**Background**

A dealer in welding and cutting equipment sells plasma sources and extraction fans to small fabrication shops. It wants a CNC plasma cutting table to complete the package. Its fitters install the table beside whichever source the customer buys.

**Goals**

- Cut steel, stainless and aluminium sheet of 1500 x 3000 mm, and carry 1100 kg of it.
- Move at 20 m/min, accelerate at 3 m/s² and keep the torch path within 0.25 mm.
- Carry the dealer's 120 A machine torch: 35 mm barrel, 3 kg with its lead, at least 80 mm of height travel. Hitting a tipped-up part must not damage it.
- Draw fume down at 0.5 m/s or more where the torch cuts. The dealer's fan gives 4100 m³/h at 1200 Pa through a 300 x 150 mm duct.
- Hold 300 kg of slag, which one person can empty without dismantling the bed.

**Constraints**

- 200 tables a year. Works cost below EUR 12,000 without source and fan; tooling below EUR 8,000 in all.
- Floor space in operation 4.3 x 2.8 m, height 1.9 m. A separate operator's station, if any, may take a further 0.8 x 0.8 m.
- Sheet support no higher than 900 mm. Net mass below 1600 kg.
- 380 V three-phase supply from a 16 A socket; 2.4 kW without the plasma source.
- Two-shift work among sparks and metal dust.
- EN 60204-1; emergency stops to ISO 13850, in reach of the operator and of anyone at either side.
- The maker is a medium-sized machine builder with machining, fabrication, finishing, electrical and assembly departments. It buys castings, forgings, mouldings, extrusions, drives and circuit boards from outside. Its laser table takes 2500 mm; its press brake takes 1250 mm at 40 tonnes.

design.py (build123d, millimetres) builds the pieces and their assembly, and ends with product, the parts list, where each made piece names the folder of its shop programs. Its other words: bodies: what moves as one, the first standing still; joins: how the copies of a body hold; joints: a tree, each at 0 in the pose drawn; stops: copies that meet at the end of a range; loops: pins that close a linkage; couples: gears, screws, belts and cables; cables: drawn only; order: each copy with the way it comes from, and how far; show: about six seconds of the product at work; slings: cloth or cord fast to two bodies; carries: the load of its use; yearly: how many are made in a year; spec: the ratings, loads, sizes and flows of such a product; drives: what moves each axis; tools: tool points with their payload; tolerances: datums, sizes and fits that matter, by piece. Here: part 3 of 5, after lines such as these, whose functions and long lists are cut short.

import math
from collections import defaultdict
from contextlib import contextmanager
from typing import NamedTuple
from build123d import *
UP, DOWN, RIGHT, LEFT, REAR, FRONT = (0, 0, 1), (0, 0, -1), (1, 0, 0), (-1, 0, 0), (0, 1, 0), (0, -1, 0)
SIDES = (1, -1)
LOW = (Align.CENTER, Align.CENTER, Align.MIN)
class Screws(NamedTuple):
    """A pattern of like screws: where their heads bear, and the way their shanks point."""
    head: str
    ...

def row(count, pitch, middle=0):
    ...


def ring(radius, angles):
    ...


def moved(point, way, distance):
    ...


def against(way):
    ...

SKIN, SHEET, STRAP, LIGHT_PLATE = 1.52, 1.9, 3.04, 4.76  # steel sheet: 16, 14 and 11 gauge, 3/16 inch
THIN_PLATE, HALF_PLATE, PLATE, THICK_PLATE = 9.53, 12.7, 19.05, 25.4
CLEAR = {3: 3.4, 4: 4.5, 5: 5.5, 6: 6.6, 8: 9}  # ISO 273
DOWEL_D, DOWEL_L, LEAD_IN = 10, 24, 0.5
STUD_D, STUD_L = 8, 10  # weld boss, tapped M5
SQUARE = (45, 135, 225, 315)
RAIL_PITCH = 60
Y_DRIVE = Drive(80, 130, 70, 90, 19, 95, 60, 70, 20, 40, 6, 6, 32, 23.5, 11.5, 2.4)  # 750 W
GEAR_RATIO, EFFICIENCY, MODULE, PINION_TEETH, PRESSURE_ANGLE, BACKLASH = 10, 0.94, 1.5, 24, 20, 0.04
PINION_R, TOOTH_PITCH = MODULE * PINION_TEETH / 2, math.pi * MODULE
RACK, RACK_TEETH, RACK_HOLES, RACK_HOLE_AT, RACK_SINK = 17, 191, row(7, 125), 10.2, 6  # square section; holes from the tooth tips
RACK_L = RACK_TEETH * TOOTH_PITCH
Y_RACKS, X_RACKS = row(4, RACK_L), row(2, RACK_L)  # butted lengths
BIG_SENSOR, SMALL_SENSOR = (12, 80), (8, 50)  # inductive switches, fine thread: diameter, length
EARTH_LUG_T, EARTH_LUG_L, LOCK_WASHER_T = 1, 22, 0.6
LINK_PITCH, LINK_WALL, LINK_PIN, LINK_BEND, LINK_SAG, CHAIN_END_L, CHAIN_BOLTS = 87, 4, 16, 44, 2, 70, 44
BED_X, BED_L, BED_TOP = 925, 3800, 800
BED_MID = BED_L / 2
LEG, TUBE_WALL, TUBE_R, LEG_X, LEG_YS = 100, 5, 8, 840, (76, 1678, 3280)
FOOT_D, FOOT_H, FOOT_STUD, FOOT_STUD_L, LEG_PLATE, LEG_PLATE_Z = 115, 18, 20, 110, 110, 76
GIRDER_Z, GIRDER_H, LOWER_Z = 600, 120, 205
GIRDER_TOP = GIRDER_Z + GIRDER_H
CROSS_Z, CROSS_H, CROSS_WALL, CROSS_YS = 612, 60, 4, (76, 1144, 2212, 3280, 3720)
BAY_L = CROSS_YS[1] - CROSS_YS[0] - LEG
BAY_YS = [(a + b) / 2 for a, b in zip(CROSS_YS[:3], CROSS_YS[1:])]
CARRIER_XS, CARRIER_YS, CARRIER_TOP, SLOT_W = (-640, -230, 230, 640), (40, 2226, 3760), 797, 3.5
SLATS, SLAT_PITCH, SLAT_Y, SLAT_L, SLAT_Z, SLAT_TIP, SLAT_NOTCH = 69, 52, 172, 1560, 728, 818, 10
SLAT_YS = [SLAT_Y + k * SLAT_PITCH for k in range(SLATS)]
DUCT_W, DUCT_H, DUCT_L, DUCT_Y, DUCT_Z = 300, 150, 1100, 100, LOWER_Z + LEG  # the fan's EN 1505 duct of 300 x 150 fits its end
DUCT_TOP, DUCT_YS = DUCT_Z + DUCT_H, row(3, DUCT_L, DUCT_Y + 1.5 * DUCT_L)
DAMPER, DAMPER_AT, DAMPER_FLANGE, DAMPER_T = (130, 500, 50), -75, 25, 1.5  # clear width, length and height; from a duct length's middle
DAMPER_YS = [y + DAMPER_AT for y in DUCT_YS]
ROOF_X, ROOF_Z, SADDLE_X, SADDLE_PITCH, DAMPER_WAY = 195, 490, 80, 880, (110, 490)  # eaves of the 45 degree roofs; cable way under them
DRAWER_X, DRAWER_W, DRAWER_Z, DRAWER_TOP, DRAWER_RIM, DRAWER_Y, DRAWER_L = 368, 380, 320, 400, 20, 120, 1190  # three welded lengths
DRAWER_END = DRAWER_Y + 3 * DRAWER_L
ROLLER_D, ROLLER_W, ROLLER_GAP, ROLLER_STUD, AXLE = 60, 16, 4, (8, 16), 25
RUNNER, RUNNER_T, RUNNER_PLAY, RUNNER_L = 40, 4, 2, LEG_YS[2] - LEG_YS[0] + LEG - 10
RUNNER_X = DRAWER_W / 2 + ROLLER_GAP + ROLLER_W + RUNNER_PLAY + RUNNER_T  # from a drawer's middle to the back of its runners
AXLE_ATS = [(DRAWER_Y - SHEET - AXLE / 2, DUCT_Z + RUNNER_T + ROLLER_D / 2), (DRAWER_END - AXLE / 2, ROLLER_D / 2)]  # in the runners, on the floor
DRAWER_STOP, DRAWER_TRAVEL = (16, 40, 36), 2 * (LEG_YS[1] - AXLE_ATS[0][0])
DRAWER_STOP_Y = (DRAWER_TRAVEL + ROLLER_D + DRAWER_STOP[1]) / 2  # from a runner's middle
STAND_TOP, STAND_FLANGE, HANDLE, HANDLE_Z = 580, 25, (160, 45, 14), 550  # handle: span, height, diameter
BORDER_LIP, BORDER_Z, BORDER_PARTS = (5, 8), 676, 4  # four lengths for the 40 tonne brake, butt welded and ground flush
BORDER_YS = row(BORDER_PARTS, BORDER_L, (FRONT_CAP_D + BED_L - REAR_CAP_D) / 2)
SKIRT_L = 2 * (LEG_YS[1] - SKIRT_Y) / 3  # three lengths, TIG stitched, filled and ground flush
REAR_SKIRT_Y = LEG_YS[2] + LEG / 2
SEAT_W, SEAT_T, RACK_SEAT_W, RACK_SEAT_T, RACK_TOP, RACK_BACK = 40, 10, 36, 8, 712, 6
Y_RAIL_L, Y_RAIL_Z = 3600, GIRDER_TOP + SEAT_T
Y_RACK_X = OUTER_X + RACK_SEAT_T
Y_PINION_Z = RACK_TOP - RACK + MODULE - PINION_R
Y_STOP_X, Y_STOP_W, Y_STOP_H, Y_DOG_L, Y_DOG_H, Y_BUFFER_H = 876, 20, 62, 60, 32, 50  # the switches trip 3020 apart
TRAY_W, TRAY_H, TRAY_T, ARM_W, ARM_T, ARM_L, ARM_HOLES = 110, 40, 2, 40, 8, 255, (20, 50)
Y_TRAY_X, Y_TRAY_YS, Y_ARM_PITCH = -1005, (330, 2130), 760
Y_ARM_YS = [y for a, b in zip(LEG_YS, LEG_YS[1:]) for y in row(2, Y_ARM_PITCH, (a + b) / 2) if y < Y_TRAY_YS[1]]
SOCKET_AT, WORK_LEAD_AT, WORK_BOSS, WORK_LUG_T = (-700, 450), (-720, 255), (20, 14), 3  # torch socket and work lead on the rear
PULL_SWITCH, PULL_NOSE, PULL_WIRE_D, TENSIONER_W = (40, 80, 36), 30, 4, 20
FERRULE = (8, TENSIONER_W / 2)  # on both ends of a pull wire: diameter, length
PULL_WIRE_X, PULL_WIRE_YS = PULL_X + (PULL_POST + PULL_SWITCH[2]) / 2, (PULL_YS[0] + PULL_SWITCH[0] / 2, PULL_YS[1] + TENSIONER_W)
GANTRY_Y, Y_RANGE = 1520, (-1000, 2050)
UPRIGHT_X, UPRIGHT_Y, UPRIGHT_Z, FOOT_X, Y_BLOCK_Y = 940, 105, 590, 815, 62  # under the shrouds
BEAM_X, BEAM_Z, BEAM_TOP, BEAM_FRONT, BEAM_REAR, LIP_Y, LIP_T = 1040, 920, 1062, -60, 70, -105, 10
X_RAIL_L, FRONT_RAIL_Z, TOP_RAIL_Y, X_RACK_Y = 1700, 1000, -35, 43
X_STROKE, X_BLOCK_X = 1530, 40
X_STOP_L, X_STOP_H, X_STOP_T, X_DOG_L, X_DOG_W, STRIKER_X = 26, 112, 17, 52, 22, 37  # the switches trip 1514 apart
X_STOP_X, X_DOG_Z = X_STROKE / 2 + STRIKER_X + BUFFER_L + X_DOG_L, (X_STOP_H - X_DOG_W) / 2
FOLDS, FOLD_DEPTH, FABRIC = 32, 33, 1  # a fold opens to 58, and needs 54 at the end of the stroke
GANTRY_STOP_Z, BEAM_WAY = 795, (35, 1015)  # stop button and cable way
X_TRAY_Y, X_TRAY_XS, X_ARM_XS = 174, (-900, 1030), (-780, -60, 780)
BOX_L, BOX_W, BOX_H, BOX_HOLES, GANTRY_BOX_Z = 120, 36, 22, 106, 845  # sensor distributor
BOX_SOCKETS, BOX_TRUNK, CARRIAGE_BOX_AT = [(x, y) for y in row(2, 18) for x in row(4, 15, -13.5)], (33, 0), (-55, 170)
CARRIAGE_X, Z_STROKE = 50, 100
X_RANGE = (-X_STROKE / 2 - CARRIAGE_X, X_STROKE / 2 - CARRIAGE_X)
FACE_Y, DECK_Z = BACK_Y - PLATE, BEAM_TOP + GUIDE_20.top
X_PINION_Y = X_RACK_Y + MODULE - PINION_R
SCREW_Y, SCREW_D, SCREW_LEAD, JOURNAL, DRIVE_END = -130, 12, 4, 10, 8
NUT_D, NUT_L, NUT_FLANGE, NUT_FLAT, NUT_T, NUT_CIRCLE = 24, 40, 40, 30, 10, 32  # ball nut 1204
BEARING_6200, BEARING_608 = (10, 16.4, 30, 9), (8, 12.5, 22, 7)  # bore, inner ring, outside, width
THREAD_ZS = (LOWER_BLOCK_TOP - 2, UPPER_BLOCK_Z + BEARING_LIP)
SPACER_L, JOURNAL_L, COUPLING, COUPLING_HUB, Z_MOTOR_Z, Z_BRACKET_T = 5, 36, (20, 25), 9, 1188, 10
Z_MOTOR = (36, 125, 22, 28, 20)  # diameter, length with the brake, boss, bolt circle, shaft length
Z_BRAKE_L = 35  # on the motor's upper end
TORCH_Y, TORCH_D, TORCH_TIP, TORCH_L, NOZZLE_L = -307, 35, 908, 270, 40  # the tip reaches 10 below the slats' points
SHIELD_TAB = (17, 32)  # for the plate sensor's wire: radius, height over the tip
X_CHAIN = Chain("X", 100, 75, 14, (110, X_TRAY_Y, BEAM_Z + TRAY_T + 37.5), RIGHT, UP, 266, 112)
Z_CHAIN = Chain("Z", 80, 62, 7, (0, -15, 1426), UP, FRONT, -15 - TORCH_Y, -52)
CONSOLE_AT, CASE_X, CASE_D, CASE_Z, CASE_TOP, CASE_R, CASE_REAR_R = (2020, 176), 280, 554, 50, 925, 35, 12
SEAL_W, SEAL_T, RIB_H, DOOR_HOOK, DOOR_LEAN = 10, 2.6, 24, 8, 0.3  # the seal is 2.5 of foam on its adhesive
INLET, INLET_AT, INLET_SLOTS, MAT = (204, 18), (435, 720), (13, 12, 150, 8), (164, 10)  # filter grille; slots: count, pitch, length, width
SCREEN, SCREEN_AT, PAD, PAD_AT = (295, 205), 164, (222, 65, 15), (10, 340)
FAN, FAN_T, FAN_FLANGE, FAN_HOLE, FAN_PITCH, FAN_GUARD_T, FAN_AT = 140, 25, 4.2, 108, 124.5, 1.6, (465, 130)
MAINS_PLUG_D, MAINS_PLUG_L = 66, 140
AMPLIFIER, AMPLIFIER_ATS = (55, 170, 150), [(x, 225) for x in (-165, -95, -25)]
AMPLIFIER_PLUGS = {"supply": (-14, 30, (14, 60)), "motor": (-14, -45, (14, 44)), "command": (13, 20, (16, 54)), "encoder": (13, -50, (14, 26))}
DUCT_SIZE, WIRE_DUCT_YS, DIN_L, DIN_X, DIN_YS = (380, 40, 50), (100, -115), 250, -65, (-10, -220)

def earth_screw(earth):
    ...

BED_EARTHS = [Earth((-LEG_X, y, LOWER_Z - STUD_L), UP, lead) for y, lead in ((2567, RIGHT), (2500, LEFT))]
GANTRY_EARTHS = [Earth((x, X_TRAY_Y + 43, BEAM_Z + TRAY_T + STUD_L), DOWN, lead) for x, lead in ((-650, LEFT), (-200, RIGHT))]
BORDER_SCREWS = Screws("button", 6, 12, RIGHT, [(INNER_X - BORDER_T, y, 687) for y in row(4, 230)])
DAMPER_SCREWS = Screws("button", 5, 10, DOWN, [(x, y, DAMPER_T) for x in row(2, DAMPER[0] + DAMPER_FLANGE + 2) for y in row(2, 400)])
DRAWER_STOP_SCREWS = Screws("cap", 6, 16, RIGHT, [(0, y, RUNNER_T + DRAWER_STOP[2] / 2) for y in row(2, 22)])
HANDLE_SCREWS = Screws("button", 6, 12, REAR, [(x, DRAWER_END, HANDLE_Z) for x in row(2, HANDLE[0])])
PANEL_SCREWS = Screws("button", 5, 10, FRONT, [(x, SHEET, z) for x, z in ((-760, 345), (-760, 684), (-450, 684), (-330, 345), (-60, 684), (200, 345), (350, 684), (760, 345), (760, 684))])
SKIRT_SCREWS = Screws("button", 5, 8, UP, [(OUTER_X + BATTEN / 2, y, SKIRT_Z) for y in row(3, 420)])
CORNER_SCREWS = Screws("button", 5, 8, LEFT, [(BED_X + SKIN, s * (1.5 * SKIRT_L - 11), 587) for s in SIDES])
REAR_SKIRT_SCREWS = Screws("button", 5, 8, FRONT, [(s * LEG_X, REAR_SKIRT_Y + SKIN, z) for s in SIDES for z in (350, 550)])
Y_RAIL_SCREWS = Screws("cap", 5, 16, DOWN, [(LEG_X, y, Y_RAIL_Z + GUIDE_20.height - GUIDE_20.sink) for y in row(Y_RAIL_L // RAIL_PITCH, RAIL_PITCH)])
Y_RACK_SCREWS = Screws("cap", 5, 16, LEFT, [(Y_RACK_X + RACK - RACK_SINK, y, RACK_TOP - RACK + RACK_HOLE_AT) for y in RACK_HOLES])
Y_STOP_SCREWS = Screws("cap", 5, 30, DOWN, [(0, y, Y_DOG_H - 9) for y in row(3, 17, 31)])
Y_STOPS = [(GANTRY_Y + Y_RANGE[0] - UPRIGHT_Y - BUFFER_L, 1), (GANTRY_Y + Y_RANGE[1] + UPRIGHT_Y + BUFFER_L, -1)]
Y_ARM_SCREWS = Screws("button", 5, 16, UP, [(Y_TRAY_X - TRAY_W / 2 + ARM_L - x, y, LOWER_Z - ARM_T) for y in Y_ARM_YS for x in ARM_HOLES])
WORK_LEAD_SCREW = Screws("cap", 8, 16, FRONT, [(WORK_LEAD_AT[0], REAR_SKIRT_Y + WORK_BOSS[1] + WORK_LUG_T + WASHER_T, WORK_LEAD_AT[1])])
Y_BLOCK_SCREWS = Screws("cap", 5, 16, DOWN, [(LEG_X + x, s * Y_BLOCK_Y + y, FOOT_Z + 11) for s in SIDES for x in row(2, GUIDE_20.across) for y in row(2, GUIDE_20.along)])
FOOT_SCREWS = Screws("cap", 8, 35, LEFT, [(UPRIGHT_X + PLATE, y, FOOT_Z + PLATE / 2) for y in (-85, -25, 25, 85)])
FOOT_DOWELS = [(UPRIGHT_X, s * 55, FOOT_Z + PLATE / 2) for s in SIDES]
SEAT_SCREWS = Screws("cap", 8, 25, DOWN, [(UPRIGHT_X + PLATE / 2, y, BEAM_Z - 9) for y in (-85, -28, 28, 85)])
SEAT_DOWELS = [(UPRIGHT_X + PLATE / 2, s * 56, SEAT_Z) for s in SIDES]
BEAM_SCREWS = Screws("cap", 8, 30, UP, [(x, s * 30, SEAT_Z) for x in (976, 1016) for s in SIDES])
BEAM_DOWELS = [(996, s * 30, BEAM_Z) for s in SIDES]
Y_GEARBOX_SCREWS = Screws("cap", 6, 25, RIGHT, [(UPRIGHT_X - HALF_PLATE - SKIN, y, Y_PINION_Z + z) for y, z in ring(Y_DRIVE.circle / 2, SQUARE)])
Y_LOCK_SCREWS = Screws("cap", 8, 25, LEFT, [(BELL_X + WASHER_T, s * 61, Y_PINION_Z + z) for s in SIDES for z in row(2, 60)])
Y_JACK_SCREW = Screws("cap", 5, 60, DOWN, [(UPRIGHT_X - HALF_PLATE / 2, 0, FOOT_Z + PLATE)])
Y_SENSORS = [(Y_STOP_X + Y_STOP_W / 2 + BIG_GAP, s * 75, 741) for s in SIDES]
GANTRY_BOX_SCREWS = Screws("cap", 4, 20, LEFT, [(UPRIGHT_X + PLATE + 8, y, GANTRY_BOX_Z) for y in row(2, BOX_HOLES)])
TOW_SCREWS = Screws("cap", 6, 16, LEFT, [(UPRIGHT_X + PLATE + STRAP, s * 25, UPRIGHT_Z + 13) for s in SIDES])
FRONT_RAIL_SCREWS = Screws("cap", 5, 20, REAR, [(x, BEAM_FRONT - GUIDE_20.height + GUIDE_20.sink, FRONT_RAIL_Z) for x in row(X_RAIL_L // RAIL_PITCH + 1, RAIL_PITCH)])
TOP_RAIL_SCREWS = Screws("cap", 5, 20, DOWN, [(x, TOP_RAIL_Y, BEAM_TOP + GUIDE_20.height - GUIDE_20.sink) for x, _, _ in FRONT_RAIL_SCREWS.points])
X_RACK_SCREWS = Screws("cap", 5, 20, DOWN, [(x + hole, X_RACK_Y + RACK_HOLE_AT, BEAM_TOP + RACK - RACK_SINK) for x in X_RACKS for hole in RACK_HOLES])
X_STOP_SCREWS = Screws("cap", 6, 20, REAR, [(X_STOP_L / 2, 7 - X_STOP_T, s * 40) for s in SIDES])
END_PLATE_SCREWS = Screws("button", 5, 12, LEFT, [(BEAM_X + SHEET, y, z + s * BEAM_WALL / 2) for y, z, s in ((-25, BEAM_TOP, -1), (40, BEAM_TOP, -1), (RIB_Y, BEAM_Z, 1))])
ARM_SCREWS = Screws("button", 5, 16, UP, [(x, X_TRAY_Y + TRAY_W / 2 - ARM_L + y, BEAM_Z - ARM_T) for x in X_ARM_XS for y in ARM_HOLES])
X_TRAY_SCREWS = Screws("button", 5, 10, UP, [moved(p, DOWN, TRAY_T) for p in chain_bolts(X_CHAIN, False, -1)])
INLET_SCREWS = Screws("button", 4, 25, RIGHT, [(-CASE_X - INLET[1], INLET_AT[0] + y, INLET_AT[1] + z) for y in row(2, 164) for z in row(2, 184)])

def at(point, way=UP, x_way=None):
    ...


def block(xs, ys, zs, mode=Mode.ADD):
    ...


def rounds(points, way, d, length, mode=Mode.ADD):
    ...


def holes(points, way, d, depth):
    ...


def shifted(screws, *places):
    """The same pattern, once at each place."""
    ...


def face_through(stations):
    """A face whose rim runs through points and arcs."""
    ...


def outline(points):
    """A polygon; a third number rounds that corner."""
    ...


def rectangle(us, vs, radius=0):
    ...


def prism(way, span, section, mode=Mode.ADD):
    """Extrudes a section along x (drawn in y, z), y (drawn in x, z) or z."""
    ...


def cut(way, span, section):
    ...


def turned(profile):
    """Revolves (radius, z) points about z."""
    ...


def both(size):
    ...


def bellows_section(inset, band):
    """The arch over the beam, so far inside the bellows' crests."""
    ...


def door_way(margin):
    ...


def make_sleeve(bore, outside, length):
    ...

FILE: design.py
# ---------------------------------------------------------------- bought: guides and drives
def rail_section(guide, play=0.0):
    w, n, h = guide.width / 2 + play, guide.waist / 2 + play, guide.height
    half = [(w, -play), (w, 0.45 * h), (n, 0.58 * h), (n, 0.68 * h), (w, 0.8 * h), (w, 0.95 * h + play), (w - 0.05 * h, h + play)]
    return outline(half + [(-y, z) for y, z in half[::-1]])


def make_rail(guide, length):
    places = [(x, 0, guide.height) for x in row(int((length - 14) // RAIL_PITCH) + 1, RAIL_PITCH)]
    with BuildPart() as rail:
        prism(RIGHT, both(length), rail_section(guide))
        holes(places, DOWN, guide.hole, guide.height)
        holes(places, DOWN, guide.head, guide.sink)
    return rail.part


def grease_nipple(point, way, d):
    with Locations(at(point, way)):
        Cylinder(d / 2, 0.5 * d, align=LOW)
        Cylinder(d / 4, d, align=LOW)
    with Locations(moved(point, way, 1.2 * d)):
        Sphere(0.4 * d)


def make_runner_block(guide, sideways=False):
    """Greased at its end, or sideways at either end cap."""
    d, high = 0.3 * guide.width, 0.75 * guide.top
    with BuildPart() as runner:
        block(both(guide.steel_l), both(guide.block_w), (guide.gap, guide.top))
        block(both(guide.block_l), both(guide.block_w - 1), (guide.gap, guide.top - 1))  # end caps with wipers
        for s in SIDES[:1 + sideways]:
            grease_nipple(*((s * (guide.block_l + guide.steel_l) / 4, (1 - guide.block_w) / 2, high), FRONT) if sideways else ((guide.block_l / 2, 0, high), RIGHT), d)
        cut(RIGHT, both(guide.block_l), rail_section(guide, 0.1))
        holes([(x, y, guide.top) for x in row(2, guide.along) for y in row(2, guide.across)], DOWN, guide.screw, guide.deep)
    return runner.part


def make_rack():
    """Along x, the tooth tips on y = 0 and the back at y = RACK; each end lies in the middle of a gap."""
    flank, root = math.tan(math.radians(PRESSURE_ANGLE)), 2.25 * MODULE
    tip = (TOOTH_PITCH - 2 * BACKLASH) / 4 - MODULE * flank
    half = RACK_L / 2
    points = [p for x in row(RACK_TEETH, TOOTH_PITCH) for p in ((x - tip - root * flank, root), (x - tip, 0), (x + tip, 0), (x + tip + root * flank, root))]
    places = [(x, RACK_HOLE_AT, RACK) for x in RACK_HOLES]
    with BuildPart() as rack:
        prism(UP, (0, RACK), outline([(-half, RACK), (-half, root), *points, (half, root), (half, RACK)]))
        holes(places, DOWN, CLEAR[5], RACK)
        holes(places, DOWN, 9, RACK_SINK)
    return rack.part


def key_top(drive):
    return drive.shaft / 2 + 0.4 * drive.key  # DIN 6885


def make_pinion(drive):
    """In the gearbox's coordinates; a tooth and the keyway point along x."""
    pressure = math.radians(PRESSURE_ANGLE)
    base, hub_z = PINION_R * math.cos(pressure), drive.teeth_at - drive.hub_l

    def flank(radius):
        roll = math.acos(min(base / radius, 1))
        return math.degrees((TOOTH_PITCH / 2 - BACKLASH) / (2 * PINION_R) + math.tan(pressure) - pressure - math.tan(roll) + roll)

    radii = (PINION_R - 1.25 * MODULE, base, (base + PINION_R + MODULE) / 2, PINION_R + MODULE)
    stations = []
    for k in range(PINION_TEETH):
        rise, fall = ([Vector(ring(r, [k * 360 / PINION_TEETH + s * flank(r)])[0]) for r in radii[::-s]] for s in (-1, 1))
        stations += [rise[:1], rise[1:], fall[:3], fall[3:]]
    with BuildPart() as pinion:
        prism(UP, (drive.teeth_at, drive.teeth_at + RACK - 0.5), face_through(stations))
        rounds([(0, 0, hub_z)], UP, drive.hub, drive.hub_l)
        holes([(0, 0, hub_z)], UP, drive.shaft, drive.hub_l + RACK)
        block((0, key_top(drive) + 0.2), both(drive.key), (hub_z, drive.teeth_at + RACK), Mode.SUBTRACT)
        holes([(0, 0, hub_z + drive.hub_l / 2)], RIGHT, 5, drive.hub)
    return pinion.part


def make_gearbox(drive):
    """Its output face lies on z = 0, and the motor's flange behind it."""
    r, rear, shaft = drive.flange / 2, -drive.gearbox_l, drive.shaft / 2 + 0.05
    with BuildPart() as case:
        turned([(0, 3), (drive.pilot / 2 - 0.5, 3), (drive.pilot / 2, 2.5), (drive.pilot / 2, 0), (r, 0), (r, rear), (0, rear)])
        prism(UP, (rear, rear + 32), rectangle((-r, r), (-r, r), 5))
        with BuildPart(mode=Mode.SUBTRACT):  # rooms of the carrier, the sun and the clamping hub
            turned([(0, 3), (shaft, 3), (shaft, -19.9), (r - 12, -19.9), (r - 12, -30.1), (6.05, -30.1), (6.05, rear + 36.1), (drive.motor_shaft / 2 + 5.1, rear + 36.1),
                    (drive.motor_shaft / 2 + 5.1, rear + 3.2), (drive.motor_pilot / 2, rear + 3.2), (drive.motor_pilot / 2, rear), (0, rear)])
        holes([(x, y, 0) for x, y in ring(drive.circle / 2, SQUARE)], DOWN, drive.screw, 15)
        holes([(x, y, rear) for x, y in ring(drive.motor_circle / 2, SQUARE)], UP, drive.screw, 15)
    return case.part


def make_gearbox_output(drive):
    r, carrier_r = drive.shaft / 2, drive.flange / 2 - 13
    with BuildPart() as shaft:
        turned([(0, -30), (carrier_r, -30), (carrier_r, -20), (r, -20), (r, drive.shaft_l - 0.5), (r - 0.5, drive.shaft_l), (0, drive.shaft_l)])
        block((0, key_top(drive)), both(drive.key), (4, drive.shaft_l - 2))  # its key
    return shaft.part


def make_gearbox_input(drive):
    rear, r = -drive.gearbox_l, drive.motor_shaft / 2
    with BuildPart() as hub:
        turned([(0, -30.2), (6, -30.2), (6, rear + 36), (r + 5, rear + 36), (r + 5, rear + 5), (r, rear + 5), (r, rear + 31), (0, rear + 31)])
    return hub.part


def servo_plugs(drive):
    """The mouths of the power and the encoder plug, on the +x side."""
    return [(drive.flange / 2 + 16, 0, z) for z in (-0.4 * drive.motor_l, 16 - drive.motor_l)]


def make_servo(drive):
    r, rear, shaft = drive.flange / 2, -drive.motor_l, drive.motor_shaft / 2 + 0.05
    corners = ring(drive.motor_circle / 2, SQUARE)
    with BuildPart() as motor:
        prism(UP, (rear + 30, 0), rectangle((-r, r), (-r, r), 5))
        prism(UP, (rear, rear + 30), rectangle((1 - r, r - 1), (1 - r, r - 1), 12))  # encoder cover
        rounds([(0, 0, 0)], UP, drive.motor_pilot, 3)
        for x, y in corners:
            cut(UP, (rear, -8), Pos(1.2 * x, 1.2 * y) * rectangle(both(0.4 * abs(x) + 13), both(0.4 * abs(x) + 13), 6))
        holes([(x, y, 0) for x, y in corners], DOWN, CLEAR[drive.screw], 8)
        for x, _, z in servo_plugs(drive):
            block((r - 2, x), both(22), (z - 10, z + 10))
        with BuildPart(mode=Mode.SUBTRACT):
            turned([(0, 3), (shaft, 3), (shaft, -14.9), (r / 2 + 0.5, -14.9), (r / 2 + 0.5, rear + 39.9), (shaft, rear + 39.9), (shaft, rear + 20), (0, rear + 20)])
    return motor.part


def make_servo_rotor(drive):
    r, shaft, rear = drive.flange / 4, drive.motor_shaft / 2, -drive.motor_l
    with BuildPart() as rotor:
        turned([(0, 30), (shaft - 0.5, 30), (shaft, 29.5), (shaft, -15), (r, -15), (r, rear + 40), (shaft, rear + 40), (shaft, rear + 22), (0, rear + 22)])
    return rotor.part


def make_ball_screw():
    low, high = THREAD_ZS
    with BuildPart() as screw:
        rounds([(0, 0, low)], UP, SCREW_D, high - low)
        rounds([(0, 0, low)], DOWN, BEARING_608[0] + 0.006, BEARING_608[3] + 1)  # ground k5
        rounds([(0, 0, high)], UP, JOURNAL, JOURNAL_L)
        rounds([(0, 0, high)], UP, DRIVE_END, JOURNAL_L + COUPLING_HUB)
    return screw.part


def make_ball_nut():
    with BuildPart() as nut:
        Cylinder(NUT_FLANGE / 2, NUT_T, align=LOW)
        block(both(NUT_FLANGE), both(NUT_FLAT), (0, NUT_T), Mode.INTERSECT)
        rounds([(0, 0, 0)], DOWN, NUT_D, NUT_L - NUT_T)
        grease_nipple((0, -NUT_FLAT / 2, NUT_T / 2), FRONT, 6)
        holes([(0, 0, NUT_T)], DOWN, SCREW_D + 0.1, NUT_L)
        holes([(x, y, 0) for x, y in ring(NUT_CIRCLE / 2, SQUARE)], UP, CLEAR[4], NUT_T)
    return nut.part


def make_inner_ring(bearing):
    return make_sleeve(bearing[0], bearing[1], bearing[3])


def make_outer_ring(bearing):
    return make_sleeve(bearing[1] + 0.05, bearing[2], bearing[3])


def make_coupling():
    d, length = COUPLING
    with BuildPart() as coupling:
        add(make_sleeve(DRIVE_END, d, length))
        for z, s in ((9, 1), (12, -1), (15, 1)):  # flexure slits
            block((-s * 6, s * d), both(d), (z, z + 0.8), Mode.SUBTRACT)
        holes([(6.8, -3, z) for z in (3.5, length - 3.5)], FRONT, 5, d)  # heads of its clamp screws
    return coupling.part


def make_z_motor():
    d, length, boss, circle, _ = Z_MOTOR
    with BuildPart() as motor:
        turned([(4.05, -2.5), (boss / 2, -2.5), (boss / 2, 0), (d / 2, 0), (d / 2, 33), (d / 2 - 0.1, 33),
                (d / 2 - 0.1, length - Z_BRAKE_L), (d / 2 - 1, length - Z_BRAKE_L), (d / 2 - 1, length), (0, length),
                (0, 14.1), (8.1, 14.1), (8.1, 9.9), (4.05, 9.9)])
        holes([(x, y, 0) for x, y in ring(circle / 2, SQUARE)], UP, 3, 7)
    return motor.part


def make_z_motor_shaft():
    with BuildPart() as shaft:
        turned([(0, -Z_MOTOR[4]), (4, -Z_MOTOR[4]), (4, 10), (8, 10), (8, 14), (0, 14)])
    return shaft.part


def make_torch():
    r = TORCH_D / 2
    with BuildPart() as torch:
        turned([(0, NOZZLE_L), (14, NOZZLE_L), (16, NOZZLE_L + 6), (16, 80), (r, 82), (r, TORCH_L - 20), (11, TORCH_L), (0, TORCH_L)])
    return torch.part


def make_torch_nozzle():
    with BuildPart() as nozzle:
        turned([(0.8, 0), (4, 0), (11, 16), (11, 24), (13.5, 26), (13.5, NOZZLE_L), (0.8, NOZZLE_L)])
        block((-SHIELD_TAB[0], -13), both(6), (SHIELD_TAB[1] - 3, SHIELD_TAB[1] + 3))
    return nozzle.part


def make_bellows(length):
    with BuildPart() as bellows:
        ribs = [Plane.YZ.offset(k * length / (2 * FOLDS)) * outline(bellows_section(0 if k % 2 else FOLD_DEPTH - FABRIC, 2 * FABRIC)) for k in range(2 * FOLDS + 1)]
        loft(ribs, ruled=True)
    return bellows.part


def make_chain_link(chain, part="link"):
    """From its pin at the origin to the next along x; z points into the bend. The "fixed" and "moving" end brackets are half links."""
    # the moulded stops between the links and the tie combs of the end brackets are left out
    w, r, p = chain.width / 2, chain.height / 2, LINK_PITCH
    inside, trim = w - 2 * LINK_WALL, 0.55 * r
    with BuildPart() as link:
        for s in SIDES:
            inner, outer = sorted((s * inside, s * (w - LINK_WALL - 0.1))), sorted((s * (w - LINK_WALL + 0.1), s * w))
            prism(REAR, sorted((s * inside, s * w)), rectangle((trim, p - trim), (-r, r)))
            holes([(0, s * (inside - 1), 0)], (0, s, 0), 2 * r + 2, LINK_WALL + 1.1)
            holes([(p, s * w, 0)], (0, -s, 0), 2 * r + 2, LINK_WALL + 0.1)
            if part != "fixed":
                rounds([(0, outer[0], 0)], REAR, 2 * r, outer[1] - outer[0])
                prism(REAR, outer, rectangle((0, trim), (-r, r)))
                holes([(0, outer[0], 0)], REAR, LINK_PIN + 0.2, LINK_WALL)
                for x in row(2, r + 4):
                    cut(REAR, outer, Pos(x, 0) * rectangle(both(7), both(0.4 * r), 3))
            if part != "moving":
                rounds([(p, inner[0], 0)], REAR, 2 * r, inner[1] - inner[0])
                rounds([(p, s * inside, 0)], (0, s, 0), LINK_PIN, 2 * LINK_WALL)
                holes([(p, s * w, 0)], (0, -s, 0), 7, 1.5 * LINK_WALL)
        block((8 if part != "fixed" else trim + 3, p - 8 if part != "moving" else CHAIN_END_L), (0.3 - inside, inside - 0.3), (-r, LINK_WALL - r))
        for z in ((-r, LINK_WALL - r), (r - LINK_WALL, r)):
            block((trim + 4, p - trim - 4), (-inside, inside), z)
        for s in SIDES:  # seats of the lids' clips
            for z in (-r, r):
                block((p / 2 - 13, p / 2 + 11), (s * (w - 1.5), s * w), (z - 12, z + 12), Mode.SUBTRACT)
        if part != "link":
            for s in SIDES:
                inserts = [(p / 2, y, s * r) for y in row(2, CHAIN_BOLTS)]
                rounds(inserts, (0, 0, -s), 11, 9)
                holes(inserts, (0, 0, -s), 5, 9)
    return link.part


# ---------------------------------------------------------------- bought: electrics
def make_sensor(d, length):
    with BuildPart() as sensor:
        turned([(0, 0), (d / 2, 0), (d / 2, length - 2), (d / 2 - 1, length - 1), (d / 2 - 1, length), (0, length)])
    return sensor.part


def make_sensor_box():
    with BuildPart() as box:
        block(both(BOX_L), both(BOX_W), (0, 8))
        block(both(BOX_L - 28), both(BOX_W), (8, BOX_H - 5))
        rounds([(x, y, 8) for x, y in BOX_SOCKETS], UP, 11, BOX_H - 8)  # keyed M8 sockets
        rounds([(*BOX_TRUNK, 8)], UP, 20, BOX_H - 8)  # keyed M16 socket of the trunk cable
        holes([(x, 0, 0) for x in row(2, BOX_HOLES)], UP, CLEAR[4], 8)
    return box.part


def make_panel_front(thread, profile, bore=0):
    """What shows of a panel fitting, on z = 0, with its threaded barrel behind the panel."""
    with BuildPart() as front:
        turned([(bore / 2, -14), (thread / 2, -14), (thread / 2, 0), *profile, (bore / 2, profile[-1][1])])
    return front.part


def make_contact_block(size):
    """The fixing ring and the contacts behind a 22 mm control."""
    with BuildPart() as rear:
        rounds([(0, 0, 0)], DOWN, 29, 14)
        block(both(size[0]), both(size[1]), (-size[2], -14))
        holes([(0, 0, 0)], DOWN, 22, 13)
    return rear.part


def make_main_switch():
    with BuildPart() as switch:
        add(make_panel_front(22, [(32, 0), (32, 8), (22, 10), (22, 16)]))
        block(both(12), both(50), (16, 34))
    return switch.part


def make_fan():
    corners = [(x, y, 0) for x in row(2, FAN_PITCH) for y in row(2, FAN_PITCH)]
    with BuildPart() as fan:
        for z in (0, FAN_T - FAN_FLANGE):
            prism(UP, (z, z + FAN_FLANGE), rectangle(both(FAN), both(FAN), 6))
        rounds([(0, 0, 0)], UP, FAN - 1, FAN_T)
        holes([(0, 0, 0)], UP, FAN - 5, FAN_T)
        rounds([(0, 0, 0)], UP, 44, FAN_T - 2)
        for k in range(7):
            with Locations(Pos(0, 0, 14) * Rot(0, 0, k * 360 / 7) * Pos(42, 0, 0) * Rot(35, 0, 0)):
                Box(46, 22, 1.5)
        block(both(FAN - 2), both(6), (0, 3.6))
        rounds(corners, UP, 9, FAN_T)
        holes(corners, UP, 4.3, FAN_T)
    return fan.part


def make_fan_guard():
    eyes = [(x, y, 0) for x in row(2, FAN_PITCH) for y in row(2, FAN_PITCH)]
    with BuildPart() as guard:
        for r in range(9, 66, 8):
            add(make_sleeve(2 * r - FAN_GUARD_T, 2 * r + FAN_GUARD_T, FAN_GUARD_T))
        with Locations(Rot(0, 0, 45), Rot(0, 0, -45)):
            Box(FAN_PITCH * math.sqrt(2), 2 * FAN_GUARD_T, FAN_GUARD_T, align=LOW)
        rounds(eyes, UP, 8, FAN_GUARD_T)
        holes(eyes, UP, CLEAR[4], FAN_GUARD_T)
    return guard.part


def make_filter_grille():
    size, deep = INLET
    with BuildPart() as grille:
        prism(UP, (0, deep), rectangle(both(size), both(size), 8))
        block(both(MAT[0]), both(MAT[0]), (0, MAT[1]), Mode.SUBTRACT)
        for y in row(10, 15, 4):  # louvres, open downward
            cut(RIGHT, both(MAT[0] - 10), outline([(y - 5, MAT[1]), (y + 5, MAT[1]), (y - 3, deep), (y - 13, deep)]))
        holes([(y - INLET_AT[0], z - INLET_AT[1], 0) for _, y, z in INLET_SCREWS.points], UP, CLEAR[4], deep)
    return grille.part


def make_filter_mat():
    with BuildPart() as mat:
        block(both(MAT[0]), both(MAT[0]), (0, MAT[1]))
    return mat.part


def make_door_seal():  # drawn at its free thickness, which the door squeezes to that of the door frame
    span = (2 * SHEET - SEAL_T, 2 * SHEET)
    with BuildPart() as seal:
        prism(REAR, span, door_way(SEAL_W + 0.5))
        cut(REAR, span, door_way(0.5))
    return seal.part


def make_controller():
    with BuildPart() as case:
        block(both(SCREEN[0] + 35), both(SCREEN[1] + 35), (-60, 0))
        block(both(380), both(210), (-STUD_L - 2, -STUD_L))
        holes([(x, y, 0) for x in row(2, 360) for y in row(2, 180)], DOWN, CLEAR[5], 20)
    return case.part


def make_screen():
    with BuildPart() as glass:
        prism(UP, (0, SHEET + 0.5), rectangle(both(SCREEN[0] - 1), both(SCREEN[1] - 1), 8))
    return glass.part


def make_keypad():
    with BuildPart() as pad:
        prism(UP, (0, PAD[2]), rectangle(both(PAD[0]), both(PAD[1]), 4))
        fillet(pad.edges().group_by(Axis.Z)[-1], 2)
        rounds([(x, y, PAD[2]) for x in row(3, 30, 47) for y in row(2, 30)], UP, 14, 8)
        holes([(x, 0, 0) for x in row(2, 180)], UP, 4, 9)
    return pad.part


def eared_case(size):
    w, h, d = size
    block(both(w), both(h), (0, d))
    block(both(w), both(h + 28), (0, 4))
    holes([(0, s * (h / 2 + 8), 0) for s in SIDES], UP, CLEAR[4], 4)


def make_amplifier():
    w, h, d = AMPLIFIER
    with BuildPart() as drive:
        eared_case(AMPLIFIER)
        for x, y, size in AMPLIFIER_PLUGS.values():
            block((x - size[0] / 2, x + size[0] / 2), (y - size[1] / 2, y + size[1] / 2), (d, d + 14))
        for z in row(9, 12, 70):  # cooling fins
            block((w / 2 - 8, w / 2), both(h), (z - 3, z + 3), Mode.SUBTRACT)
    return drive.part


def make_eared_case(size):
    with BuildPart() as case:
        eared_case(size)
    return case.part


def make_pull_switch():
    w, _, d = PULL_SWITCH
    with BuildPart() as switch:
        eared_case(PULL_SWITCH)
        rounds([(0, 0, d)], UP, 16, 8)  # reset knob
        rounds([(w / 2, 0, d / 2)], RIGHT, 12, PULL_NOSE)
        holes([(w / 2, 0, d / 2)], RIGHT, PULL_WIRE_D, PULL_NOSE)
        holes([(w / 2, 0, d / 2)], RIGHT, *FERRULE)
    return switch.part


def make_wire_tensioner():
    with BuildPart() as tensioner:
        eared_case((TENSIONER_W, *PULL_SWITCH[1:]))
        holes([(-TENSIONER_W, 0, PULL_SWITCH[2] / 2)], RIGHT, PULL_WIRE_D, 2 * TENSIONER_W)
    return tensioner.part


def make_pull_wire():
    with BuildPart() as wire:
        Cylinder(PULL_WIRE_D / 2, PULL_WIRE_YS[1] - PULL_WIRE_YS[0], align=LOW)
        rounds([(0, 0, 0), (0, 0, PULL_WIRE_YS[1] - PULL_WIRE_YS[0] - FERRULE[1])], UP, *FERRULE)  # in the switch's nose and behind the tensioner
    return wire.part


def make_wire_duct():
    length, w, h = DUCT_SIZE
    with BuildPart() as duct:
        block(both(length), both(w), (0, h))
        block(both(length), both(w - 4), (2, h), Mode.SUBTRACT)
        holes([(x, -w, 28) for x in row(14, 26)], REAR, 16, 2 * w)
        holes([(x, 0, 0) for x in row(2, 340)], UP, CLEAR[4], 2)
    return duct.part


def make_din_rail():  # EN 60715, 35 x 7.5
    half = [(13.5, 0), (13.5, 6.5), (17.5, 6.5), (17.5, 7.5), (12.5, 7.5), (12.5, 1)]
    with BuildPart() as rail:
        prism(RIGHT, both(DIN_L), outline(half + [(-y, z) for y, z in half[::-1]]))
        holes([(x, 0, 0) for x in row(2, DIN_L - 24)], UP, CLEAR[4], 1)
    return rail.part


def make_din_device(width, poles, depth, height):
    h = height / 2
    half = [(14.5, 4), (h, 4), (h, depth - 20), (h - 20, depth - 20), (h - 20, depth)]
    foot = [(17.5, 7.5), (17.5, 6.5), (14.5, 6.5)]
    with BuildPart() as device:
        prism(RIGHT, both(width), outline(foot + half + [(-y, z) for y, z in (foot + half)[::-1]]))
        holes([(x, s * (h - 10), depth - 20) for x in row(poles, width / poles) for s in SIDES], DOWN, 6, 6)
    return device.part


def make_work_lug():
    with BuildPart() as lug:
        add(make_sleeve(8.4, 18, WORK_LUG_T))
        block(both(10), (6, 20), (0, WORK_LUG_T))
        rounds([(0, 15, 0)], UP, 10, 26)
    return lug.part


def make_mains_plug():  # IEC 60309
    r, length = MAINS_PLUG_D / 2, MAINS_PLUG_L
    with BuildPart() as plug:
        turned([(0, 0), (14, 0), (16, 25), (r, 45), (r, length - 38), (r - 5, length - 37), (r - 5, length), (r - 8, length), (r - 8, length - 35), (0, length - 35)])
        rounds([(x, y, length - 35) for x, y in ring(13.25, range(0, 360, 72))], UP, 5, 30)
    return plug.part


def make_earth_lug():
    with BuildPart() as lug:
        add(make_sleeve(5.3, 10, EARTH_LUG_T))
        block((4, EARTH_LUG_L), both(5), (0, EARTH_LUG_T))
        rounds([(EARTH_LUG_L, 0, 3)], LEFT, 5.6, 10)
    return lug.part

# ---------------------------------------------------------------- where each copy goes, in the order of assembly
BED, GANTRY, CONSOLE = Pos(), Pos(0, GANTRY_Y), Pos(*CONSOLE_AT)
CARRIAGE = GANTRY * Pos(CARRIAGE_X, 0)
PLACES, BODIES, JOINS, JOINTS, COUPLES, LOOPS, STOPS = defaultdict(list), defaultdict(list, bed=[]), [], [], [], [], []
STEPS, LINKS = [[]], [("bed", BED)]


@contextmanager
def on(body, frame=Pos()):
    """What is fitted inside moves with that body, and is placed in that frame, seen from the one before."""
    LINKS.append((body, LINKS[-1][1] * frame))
    yield
    LINKS.pop()


def turned_way(way, frame=None):
    frame = frame or LINKS[-1][1]
    return [round(v, 6) + 0.0 for v in (frame * Pos(way)).position - frame.position]


def spot(point):
    return [round(v, 3) for v in (LINKS[-1][1] * Pos(point)).position]


def step(names, way=None, travel=0, path=None):
    moves = {"path": [turned_way(p) for p in path]} if path else {"from": turned_way(way), "travel": travel} if way else {}
    STEPS[-1].append({"put": names, **moves})


@contextmanager
def group(name, way=None, travel=0, path=None):
    STEPS.append([])
    yield
    steps = STEPS.pop()
    STEPS[-1].append({"group": name, "steps": steps})
    step(["@" + name], way, travel, path)


def place(piece, *places, body=None):
    names = [f"{piece}-{len(PLACES[piece]) + k + 1}" for k in range(len(places))]
    PLACES[piece] += [LINKS[-1][1] * p for p in places]
    BODIES[body or LINKS[-1][0]] += names
    return names


def fit(piece, places=Pos(), way=None, travel=0, path=None, body=None, **joined):
    """Places one copy or several that don't touch, as one step, and joins them: weld="Leg-1"."""
    names = place(piece, *(places if isinstance(places, list) else [places]), body=body)
    step(names, way, travel, path)
    for kind, others in joined.items():
        JOINS.extend([name, other, kind] for name in names for other in ([others] if isinstance(others, str) else others))
    return names if isinstance(places, list) else names[0]


def screw_in(screws, body=None, travel=0, path=None):
    back = against(screws.way)
    return fit(f"{screws.head.capitalize()} screw M{screws.d}x{screws.length}", [at(p, back) for p in screws.points], back, travel or screws.length + 2, path, body)


def behind(screws, depth):
    return [at(moved(p, screws.way, depth), screws.way) for p in screws.points]


def screw_on_washers(screws):
    fit(f"Washer M{screws.d}", behind(screws, 0), against(screws.way), 10)
    screw_in(screws)


def clinch(screws, depth, sheet):
    fit(f"Clinch nut M{screws.d}", behind(screws, depth), screws.way, 5, press=sheet)


def weld_studs(screws, depth, sheet):
    fit("Weld stud", behind(screws, depth), against(screws.way), 15, weld=sheet)


def earth_stud(earth, sheet):
    fit("Earth stud", at(earth.point, earth.way), against(earth.way), 15, weld=sheet)


def earth_lug(earth, path=None):
    """Screw, toothed washer and ring lug go in as one."""
    screws = earth_screw(earth)
    with group(f"earth screw {len(PLACES['Earth lug']) + 1}", against(earth.way), 15, path):
        screw_in(screws)
        fit("Earth lock washer", at(screws.points[0], earth.way), earth.way, 12)
        fit("Earth lug", at(earth.point, against(earth.way), earth.lead), earth.way, 12)


def dowels(points, way, plate):
    """The two pieces are first screwed together and squared, and the holes reamed through both; they stay a set."""
    fit("Dowel", [at(moved(p, way, -DOWEL_L / 2), way) for p in points], way, 20, press=plate)


def sensors(points, way, size, nut_at, nut_from):
    """Inductive switches, screwed in from behind their faces, each with a lock nut so far from its face."""
    d, length = size
    fit(f"Limit switch M{d}", [at(p, way) for p in points], way, length + 5)
    fit(f"Lock nut M{d}x1", [at(moved(p, way, nut_at), nut_from) for p in points], nut_from, length - 15)


def panel_fitting(piece, rear, points, way, wall, path=None):
    fit(piece, [at(p, way) for p in points], way, 20)
    fit(rear, [at(moved(p, way, -wall), against(way) if "nut" in rear else way) for p in points], against(way), 20, path)


def hinge(name, carrier, point, axis, **more):
    JOINTS.append({"name": name, "type": "hinge", "on": carrier, "moves": name, "at": spot(point), "axis": turned_way(axis), **more})


def half_turn(side):
    return Rot(0, 0, 90 - 90 * side)


def side_name(side):
    return "right" if side > 0 else "left"


def gear_unit(axis, name, drive, frame, toward, along, offset, rack):
    """A gearbox with its pinion, whose teeth lie rolled by offset along the racks from the joint at their middle."""
    carrier = LINKS[-1][0]
    with on(carrier, frame):
        roll = Vector(along).cross(Vector(toward)).dot(Vector(turned_way(UP))) * 180 / math.pi / PINION_R
        mesh = at((0, 0, 0), UP, turned_way(toward, LINKS[-1][1].inverse())) * Rot(0, 0, roll * offset)
        parts = [place(f"{axis} gearbox", Pos())[0], place(f"{axis} gearbox output", mesh, body=name + " pinion")[0], place(f"{axis} gearbox input", Pos(), body=name + " rotor")[0]]
        step(parts)
        pinion = fit(f"{axis} pinion", mesh, UP, 45, body=name + " pinion")
        with on(name + " pinion", mesh):
            fit("Set screw", at((key_top(drive) + 5, 0, drive.teeth_at - drive.hub_l / 2), RIGHT), RIGHT, 10)
        hinge(name + " pinion", carrier, (0, 0, 0), UP)
        hinge(name + " rotor", carrier, (0, 0, -drive.gearbox_l), UP)
    COUPLES.append({"follows": name + " pinion", "drive": axis, "ratio": roll, "between": [pinion, rack], "unit": True})
    COUPLES.append({"follows": name + " rotor", "drive": name + " pinion", "ratio": GEAR_RATIO, "between": parts[:0:-1], "unit": True})
    return parts[2]


def servo(axis, name, drive, frame, hub):
    with on(LINKS[-1][0], frame * Pos(0, 0, -drive.gearbox_l)):
        parts = place(f"{axis} servo", Pos()) + place(f"{axis} servo rotor", Pos(), body=name + " rotor")
        step(parts, DOWN, 60)
        JOINS.append([parts[1], hub, "clamp"])  # the gearbox's clamping hub
        screw_in(Screws("cap", drive.screw, 20, UP, [(x, y, -8) for x, y in ring(drive.motor_circle / 2, SQUARE)]))


def drawer(side, runners):
    """A slag drawer: its front rollers run in the runners between two stops, its rear ones on the floor."""
    name = f"{side_name(side)} drawer"
    rollers = []
    with on(name, Pos(side * DRAWER_X, 0)), group(name, REAR, BED_L):
        pans = [fit("Slag pan", Pos(0, DRAWER_Y + DRAWER_L / 2))]
        for k in (1, 2):
            pans.append(fit("Slag pan", Pos(0, DRAWER_Y + (k + 0.5) * DRAWER_L), REAR, 50, weld=pans[-1]))
        walls = [fit("Pan front", Pos(), FRONT, 30, weld=pans[0]), fit("Pan stand", Pos(), REAR, 50, weld=pans[-1])]
        for wall, (y, z), end in zip(walls, AXLE_ATS, ("front", "rear")):
            fit("Pan axle", Pos(0, y, z), FRONT, 30, weld=wall)
            for s in SIDES:
                body, point = f"{name} {end} {side_name(s)} roller", (s * DRAWER_W / 2, y, z)
                rollers += place("Roller", at(point, (s, 0, 0)), body=body)
                step(place("Roller stud", at(point, (s, 0, 0))) + rollers[-1:], (s, 0, 0), 30)
                hinge(body, name, moved(point, (s, 0, 0), ROLLER_GAP + ROLLER_W / 2), RIGHT)
        fit("Handle", at((0, DRAWER_END + SHEET, HANDLE_Z), REAR, RIGHT), REAR, 30)
        screw_in(HANDLE_SCREWS)
    for end, travel in ((-1, 0), (1, DRAWER_TRAVEL)):
        with on("bed", runners[side, -side] * Pos(0, -side * end * DRAWER_STOP_Y)):
            from_below = [(-80, 0, 0), (0, side * end * 150, 0), (0, 0, -DUCT_Z)]
            stop = fit("Pan stop", path=[(0, 0, RUNNER), *from_below])
            screw_in(DRAWER_STOP_SCREWS, path=from_below)
        STOPS.append({"joint": name, "at": travel, "between": [rollers[side < 0], stop]})
    return {"name": name, "type": "slide", "on": "bed", "moves": name, "at": [side * DRAWER_X, *AXLE_ATS[0]], "axis": list(REAR), "range": [0, DRAWER_TRAVEL], "lifts_off": True}


def chain_pins(chain, end):
    """Each pin as (out, inward, heading), from the fixed one on, when the moving pin stands at end."""
    r = chain.span / 2

    def lay(bend):
        def path(s):
            turn = min(max(s - bend, 0) / r, math.pi)
            return min(s, bend) + r * math.sin(turn) - max(s - bend - math.pi * r, 0), r - r * math.cos(turn)

        run = [0]
        for _ in range(chain.links):
            run.append(run[-1] + LINK_PITCH)
            for _ in range(6):  # a link is a chord of the bend
                run[-1] += LINK_PITCH - math.dist(path(run[-1]), path(run[-2]))
        return [path(s) for s in run]

    bend = 0
    for _ in range(8):  # the bend travels half as far as the moving end
        bend += (end - lay(bend)[-1][0]) / 2
    pins = lay(bend)
    headings = [math.degrees(math.atan2(abs(b[1] - a[1]), b[0] - a[0])) for a, b in zip(pins, pins[1:])] + [180]
    return [(*pin, heading) for pin, heading in zip(pins, headings)]


def chain_bends(chain, end):
    headings = [0] + [pin[2] for pin in chain_pins(chain, end)]
    return [b - a for a, b in zip(headings, headings[1:])]


def link_place(chain, out, inward, heading):
    return at(chain.start, chain.inward, chain.out) * Pos(out, 0, inward) * Rot(0, -heading, 0)


def chain_size(chain):
    return "Small chain" if chain is Z_CHAIN else "Chain"


def chain_end(chain, body, way):
    fixed = body == LINKS[-1][0]
    fit(f"{chain_size(chain)} {'fixed' if fixed else 'moving'} end", link_place(chain, *((-LINK_PITCH, 0, 0) if fixed else (chain.end, chain.span, 180))), way, 90, body=body)


def chain_links(chain, moving):
    carrier, axis = LINKS[-1][0], Vector(chain.out).cross(Vector(chain.inward))
    for k, (pin, bend) in enumerate(zip(chain_pins(chain, chain.end)[:-1], chain_bends(chain, chain.end))):
        name, where = f"{chain.name} link {k + 1}", link_place(chain, *pin)
        STEPS[-1].append({"put": place(chain_size(chain) + " link", where, body=name), "in_place": "opened"})
        hinge(name, carrier, where.position, axis, range=[round(-bend - LINK_SAG * (k > 0), 2), round(LINK_BEND - bend, 2)], limp=True)
        carrier = name
    LOOPS.append({"between": [carrier, moving], "at": spot(link_place(chain, chain.end, chain.span, 180).position), "axis": turned_way(axis)})


# the frame is one weldment (MAG; the thin sheets are stitched)
legs = {}
for y in LEG_YS:
    for s in SIDES:
        with group(f"{side_name(s)} leg at {y}", *((UP, 50) if legs else ())):
            plate = fit("Leg plate", Pos(s * LEG_X, y, LEG_PLATE_Z))
            fit("Nut M20", Pos(s * LEG_X, y, LEG_PLATE_Z + HALF_PLATE), UP, 20, weld=plate)
            legs[s, y] = fit("Rear leg" if y == LEG_YS[2] else "Leg", Pos(s * LEG_X, y), UP, 50, weld=plate)
        if s < 0:
            fit("Lower cross", Pos(0, y, LOWER_Z + LEG / 2), UP, 450, weld=[legs[1, y], legs[-1, y]])
lower_rails = {(s, a): fit("Lower rail", Pos(s * LEG_X, (a + b) / 2, LOWER_Z + LEG / 2) * Rot(0, 0, 90), UP, 450, weld=[legs[s, a], legs[s, b]]) for s in SIDES for a, b in zip(LEG_YS, LEG_YS[1:])}
girders = {s: fit(f"{side_name(s).capitalize()} girder", Pos(), UP, 50, weld=[legs[s, y] for y in LEG_YS]) for s in SIDES}
for s in SIDES:
    fit("Rail seat", Pos(0, BED_MID) * half_turn(s), UP, 30, weld=girders[s])
    fit("Rack seat", Pos(0, BED_MID) * half_turn(s), (s, 0, 0), 30, weld=girders[s])
    fit("Skirt batten", Pos(0, LEG_YS[1]) * half_turn(s), (s, 0, 0), 50, weld=[lower_rails[s, y] for y in LEG_YS[:2]])
fit("Work lead boss", at((WORK_LEAD_AT[0], REAR_SKIRT_Y, WORK_LEAD_AT[1]), REAR), REAR, 20, weld="Lower cross-3")
for earth in BED_EARTHS:
    earth_stud(earth, lower_rails[-1, LEG_YS[1]])
lower_crosses = [f"Lower cross-{k + 1}" for k in range(len(LEG_YS))]
runners = {(side, s): Pos(side * DRAWER_X, LEG_YS[1], DUCT_Z) * half_turn(s) * Pos(-RUNNER_X, 0) for side in SIDES for s in SIDES}
fit("Pan runner", list(runners.values()), UP, 50, weld=lower_crosses)
troughs, lids = [], []
for y, middle in zip(DUCT_YS, BAY_YS):
    with group(f"duct at {y:g}", UP, 200):
        troughs.append(fit("Duct trough", Pos(0, y, DUCT_Z), weld=[lower_crosses[len(troughs)], *troughs[-1:]]))
        with group(f"duct lid at {y:g}", UP, 20):
            lids.append(fit("Duct lid", Pos(0, y, DUCT_TOP), weld=[troughs[-1], *lids[-1:]]))
            clinch(shifted(DAMPER_SCREWS, Pos(0, y + DAMPER_AT, DUCT_TOP)), DAMPER_T + SKIN, lids[-1])
        fit("Roof saddle", [Pos(0, y) for y in row(2, SADDLE_PITCH, middle)], UP, 20, weld=lids[-1])
fit("Duct cap", Pos(0, DUCT_Y, DUCT_Z), UP, 160, weld=[troughs[0], lids[0]])
crosses = [fit("Cross member", Pos(0, y, CROSS_Z + CROSS_H / 2), UP, 150, weld=list(girders.values())) for y in CROSS_YS]
hopper_ends = {}
for k, y in enumerate(BAY_YS):
    with group(f"hopper {k + 1}", UP, 400):
        ys = row(2, BAY_L - SHEET, y)
        ends = fit("Hopper end", [Pos(0, y) for y in ys])
        for s in SIDES:
            JOINS.append([fit("Hopper side", Pos(0, y) * half_turn(s), UP, 300, weld=ends), girders[s], "weld"])
    hopper_ends.update(zip(ends, ys))
    JOINS += [[end, cross, "weld"] for end, cross in zip(ends, crosses[k:])]
carriers = [fit("Front carrier", [Pos(x, 0) for x in CARRIER_XS], UP, 150, weld=crosses[:3]), fit("Rear carrier", [Pos(x, 0) for x in CARRIER_XS], UP, 150, weld=crosses[2:])]
with group("front cap", FRONT, 120):  # both caps are stitched on after the seats are milled, so that the cutter can run out
    front_caps = {1: fit("Right front cap", weld=[girders[1], "Lower cross-1"])}
    front_caps[-1] = fit("Left front cap", Pos(), LEFT, 50, weld=[front_caps[1], girders[-1], "Lower cross-1"])
with group("rear cap", REAR, 120):
    rear_cap = fit("Right rear cap", Pos(0, BED_L), weld=girders[1])
    fit("Left rear cap", Pos(0, BED_L), LEFT, 50, weld=[rear_cap, girders[-1]])

# feet, guides and skins of the bed
for s, y in legs:
    with group(f"{side_name(s)} foot at {y}", DOWN, 80):
        step(place("Foot base", Pos(s * LEG_X, y)) + place("Foot stud", Pos(s * LEG_X, y)))
        fit("Lock nut M20", Pos(s * LEG_X, y, LEG_PLATE_Z - 10), UP, 70)

for s in SIDES:
    with on("bed", Pos(0, BED_MID) * half_turn(s)):
        fit("Y rail", at((LEG_X, 0, Y_RAIL_Z), UP, REAR), UP, 100)
        screw_in(Y_RAIL_SCREWS)
        for y in Y_RACKS:
            fit("Rack", at((Y_RACK_X, y, RACK_TOP - RACK), RIGHT, REAR), RIGHT, 60)
        screw_in(shifted(Y_RACK_SCREWS, *[Pos(0, y) for y in Y_RACKS]))
    for y, nipple in ((GANTRY_Y + Y_BLOCK_Y, REAR), (GANTRY_Y - Y_BLOCK_Y, FRONT)):  # slid on at the rail's front end
        fit("Y runner block", at((s * LEG_X, y, Y_RAIL_Z), UP, nipple), path=[(0, 55 - y, 0), (-s * 120, 0, 0), (0, 120, 0), (0, 0, 120)], body="gantry")
    with on("gantry", GANTRY * half_turn(s)):
        foot = fit("Gantry foot", Pos(), UP, 60)
        screw_in(Y_BLOCK_SCREWS)
        dowels(FOOT_DOWELS, RIGHT, foot)
    for (y, way), end in zip(Y_STOPS, Y_RANGE):
        with on("bed", at((s * Y_STOP_X, y, GIRDER_TOP), UP, (way, 0, 0))):
            fit("Y end stop", Pos(), UP, 100)
            screw_in(Y_STOP_SCREWS)
            STOPS.append({"joint": "Y", "at": end, "between": [foot, fit("Y buffer", at((0, 0, Y_BUFFER_H), REAR), REAR, 25)]})
    with group(f"{side_name(s)} border", UP, 140):
        welded = [fit("Border lip", Pos(0, sum(BORDER_YS) / BORDER_PARTS) * half_turn(s))]
        for y in BORDER_YS:
            welded = [welded[0], fit("Side border", Pos(0, y) * half_turn(s), UP, 140, weld=welded)]
    screw_in(shifted(BORDER_SCREWS, *[Pos(0, y) * half_turn(s) for y in BORDER_YS]))
    clinch(shifted(CORNER_SCREWS._replace(points=CORNER_SCREWS.points[s > 0:][:1]), Pos(0, LEG_YS[1]) * half_turn(s)), SKIN + SHEET, front_caps[s])
for piece, screws in (("Left panel", PANEL_SCREWS.points[:3]), ("Right panel", PANEL_SCREWS.points[3:])):
    with group(piece.lower(), FRONT, 30):
        weld_studs(PANEL_SCREWS._replace(points=screws), SHEET, fit(piece))
screw_in(PANEL_SCREWS, travel=110)
for end, y in hopper_ends.items():
    way = REAR if min(BAY_YS, key=lambda middle: abs(middle - y)) > y else FRONT
    fit("Grommet", at((DAMPER_WAY[0], y - SHEET / 2, DAMPER_WAY[1]), REAR), way, 10, snap=end)
DAMPERS = [f"damper {k + 1}" for k in range(len(BAY_YS))]
for k, (name, y) in enumerate(zip(DAMPERS, DAMPER_YS)):
    with on("bed", Pos(0, y, DUCT_TOP)):
        step(place("Damper frame", Pos()) + place("Damper blade", Pos(), body=name), UP, 400)
        screw_in(DAMPER_SCREWS)
        hinge(name, "bed", (0, 0, DAMPER[2] / 2), REAR, range=[0, 90])
    fit("Duct roof", Pos(0, BAY_YS[k]), UP, 350, rests=[f"Roof saddle-{2 * k + j}" for j in (1, 2)])
with group("rear skirt", REAR, 200):
    skirt = fit("Rear skirt")
    for s in SIDES:
        clinch(shifted(CORNER_SCREWS._replace(points=CORNER_SCREWS.points[s < 0:][:1]), Pos(0, LEG_YS[1]) * half_turn(s)), 2 * SKIN, skirt)
    panel_fitting("Torch socket", "Socket nut M40", [(SOCKET_AT[0], REAR_SKIRT_Y + SKIN, SOCKET_AT[1])], REAR, SKIN)
screw_in(REAR_SKIRT_SCREWS)
DRAWERS = [drawer(s, runners) for s in SIDES]
fit("Work lead lug", at((WORK_LEAD_AT[0], REAR_SKIRT_Y + WORK_BOSS[1], WORK_LEAD_AT[1]), REAR, RIGHT), REAR, 30)
screw_on_washers(WORK_LEAD_SCREW)
for earth in BED_EARTHS:
    earth_lug(earth)
for s in SIDES:
    with on("bed", Pos(0, LEG_YS[1]) * half_turn(s)):
        with group(f"{side_name(s)} skirt", RIGHT, 100):
            middle = fit("Middle skirt")
            fit("Leading skirt", Pos(0, -SKIRT_L), FRONT, 50, weld=middle)
            fit("Trailing skirt", Pos(0, SKIRT_L), REAR, 50, weld=middle)
        screw_in(shifted(SKIRT_SCREWS, *[Pos(0, y) for y in row(3, SKIRT_L)]))
        screw_in(CORNER_SCREWS)
with group("Y tray", DOWN, 60):
    fit("Tray arm", [Pos(Y_TRAY_X - TRAY_W / 2 + ARM_L, y, LOWER_Z) * Rot(0, 0, 90) for y in Y_ARM_YS], DOWN, 20, weld=fit("Y chain tray", Rot(0, 0, 90)))
screw_in(Y_ARM_SCREWS)
slats = fit("Slat", [Pos(0, y, SLAT_Z) for y in SLAT_YS], UP, 100)
JOINS += [[slat, comb, "rests"] for slat, y in zip(slats, SLAT_YS) for comb in carriers[y > CARRIER_YS[1]]]

# gantry
Y_GEARBOX, X_GEARBOX = at((UPRIGHT_X, 0, Y_PINION_Z), LEFT, UP), at((0, X_PINION_Y, DECK_Z), DOWN, REAR)
for k, s in enumerate(SIDES):
    with on("gantry", GANTRY * half_turn(s)):
        name = f"Y {side_name(s)}"
        with group(f"{side_name(s)} upright", RIGHT, 120):
            upright = fit("Upright")
            dowels(SEAT_DOWELS, UP, upright)
        screw_in(FOOT_SCREWS)
        sensors(Y_SENSORS, RIGHT, BIG_SENSOR, UPRIGHT_X + PLATE - Y_SENSORS[0][0], RIGHT)
        with group(f"{name} gearbox", RIGHT, 120):
            hub = gear_unit("Y", name, Y_DRIVE, Y_GEARBOX, UP, REAR, GANTRY_Y - BED_MID, ("Rack-2", "Rack-7")[k])
            fit("Y motor plate", Pos(), LEFT, 80)
            fit("Pinion guard", Pos(), LEFT, 60)
            screw_in(Y_GEARBOX_SCREWS)
        screw_in(Y_JACK_SCREW)  # sets 0.08 of backlash with the lock screws eased; the milled seats keep it so along the bed
        screw_on_washers(Y_LOCK_SCREWS)
        beam_seat = fit("Beam seat", Pos(), UP, 30)
        screw_in(SEAT_SCREWS)
        dowels(BEAM_DOWELS, UP, beam_seat)
        servo("Y", name, Y_DRIVE, Y_GEARBOX, hub)
FRONT_RAIL, TOP_RAIL = at((0, BEAM_FRONT, FRONT_RAIL_Z), FRONT, RIGHT), Pos(0, TOP_RAIL_Y, BEAM_TOP)
with on("gantry", GANTRY):
    with group("beam", UP, 60):
        fit("Beam")
        for rail, way, screws in ((FRONT_RAIL, FRONT, FRONT_RAIL_SCREWS), (TOP_RAIL, UP, TOP_RAIL_SCREWS)):
            fit("X rail", rail, way, 70)
            screw_in(screws)
            for s in SIDES:
                fit("X runner block", Pos(CARRIAGE_X + s * X_BLOCK_X, 0) * rail, (s, 0, 0), BEAM_X + 100, body="carriage")
        for x in X_RACKS:
            x_rack = fit("Rack", Pos(x, X_RACK_Y, BEAM_TOP), UP, 30)
        screw_in(X_RACK_SCREWS)
        for k, s in enumerate(SIDES):
            with on("gantry", Pos(s * X_STOP_X, BEAM_FRONT, FRONT_RAIL_Z) * Rot(0, 90 - 90 * s, 0)):
                with group(f"{side_name(s)} X stop", FRONT, 70):
                    fit("X end stop")
                    buffer = fit("X buffer", at((-X_DOG_L, -X_STOP_T / 2, s * X_DOG_Z), LEFT), LEFT, 20)
                screw_in(X_STOP_SCREWS)
            STOPS.append({"joint": "X", "at": X_RANGE[s > 0], "between": ["X striker-1", buffer]})
            with on("gantry", Pos((s - 1) * (BEAM_X + SHEET / 2), 0)), group(f"{side_name(s)} end plate", (s, 0, 0), 20):
                fit("Grommet", at((BEAM_X, *BEAM_WAY), RIGHT), (s, 0, 0), 10, snap=fit("Beam end plate"))
            screw_in(END_PLATE_SCREWS._replace(way=(-s, 0, 0), points=[(s * x, y, z) for x, y, z in END_PLATE_SCREWS.points]))
        with group("X tray", DOWN, 60):  # its arms are bare where they lie on the beam, which they earth
            x_tray = fit("X chain tray")
            fit("Tray arm", [Pos(x, X_TRAY_Y + TRAY_W / 2 - ARM_L, BEAM_Z) for x in X_ARM_XS], DOWN, 20, weld=x_tray)
            for earth in GANTRY_EARTHS:
                earth_stud(earth, x_tray)
                earth_lug(earth)
        screw_in(ARM_SCREWS)
        chain_end(X_CHAIN, "gantry", UP)
        screw_in(X_TRAY_SCREWS)
    for s in SIDES:
        with on("gantry", half_turn(s)):
            screw_in(BEAM_SCREWS)
            fit("Sensor box", at((UPRIGHT_X + PLATE, 0, GANTRY_BOX_Z), RIGHT, (0, s, 0)), RIGHT, 110)
            screw_in(GANTRY_BOX_SCREWS)
with on("gantry", GANTRY * half_turn(-1)):
    fit("Tow bracket", Pos(), RIGHT, 60)
    screw_in(TOW_SCREWS)
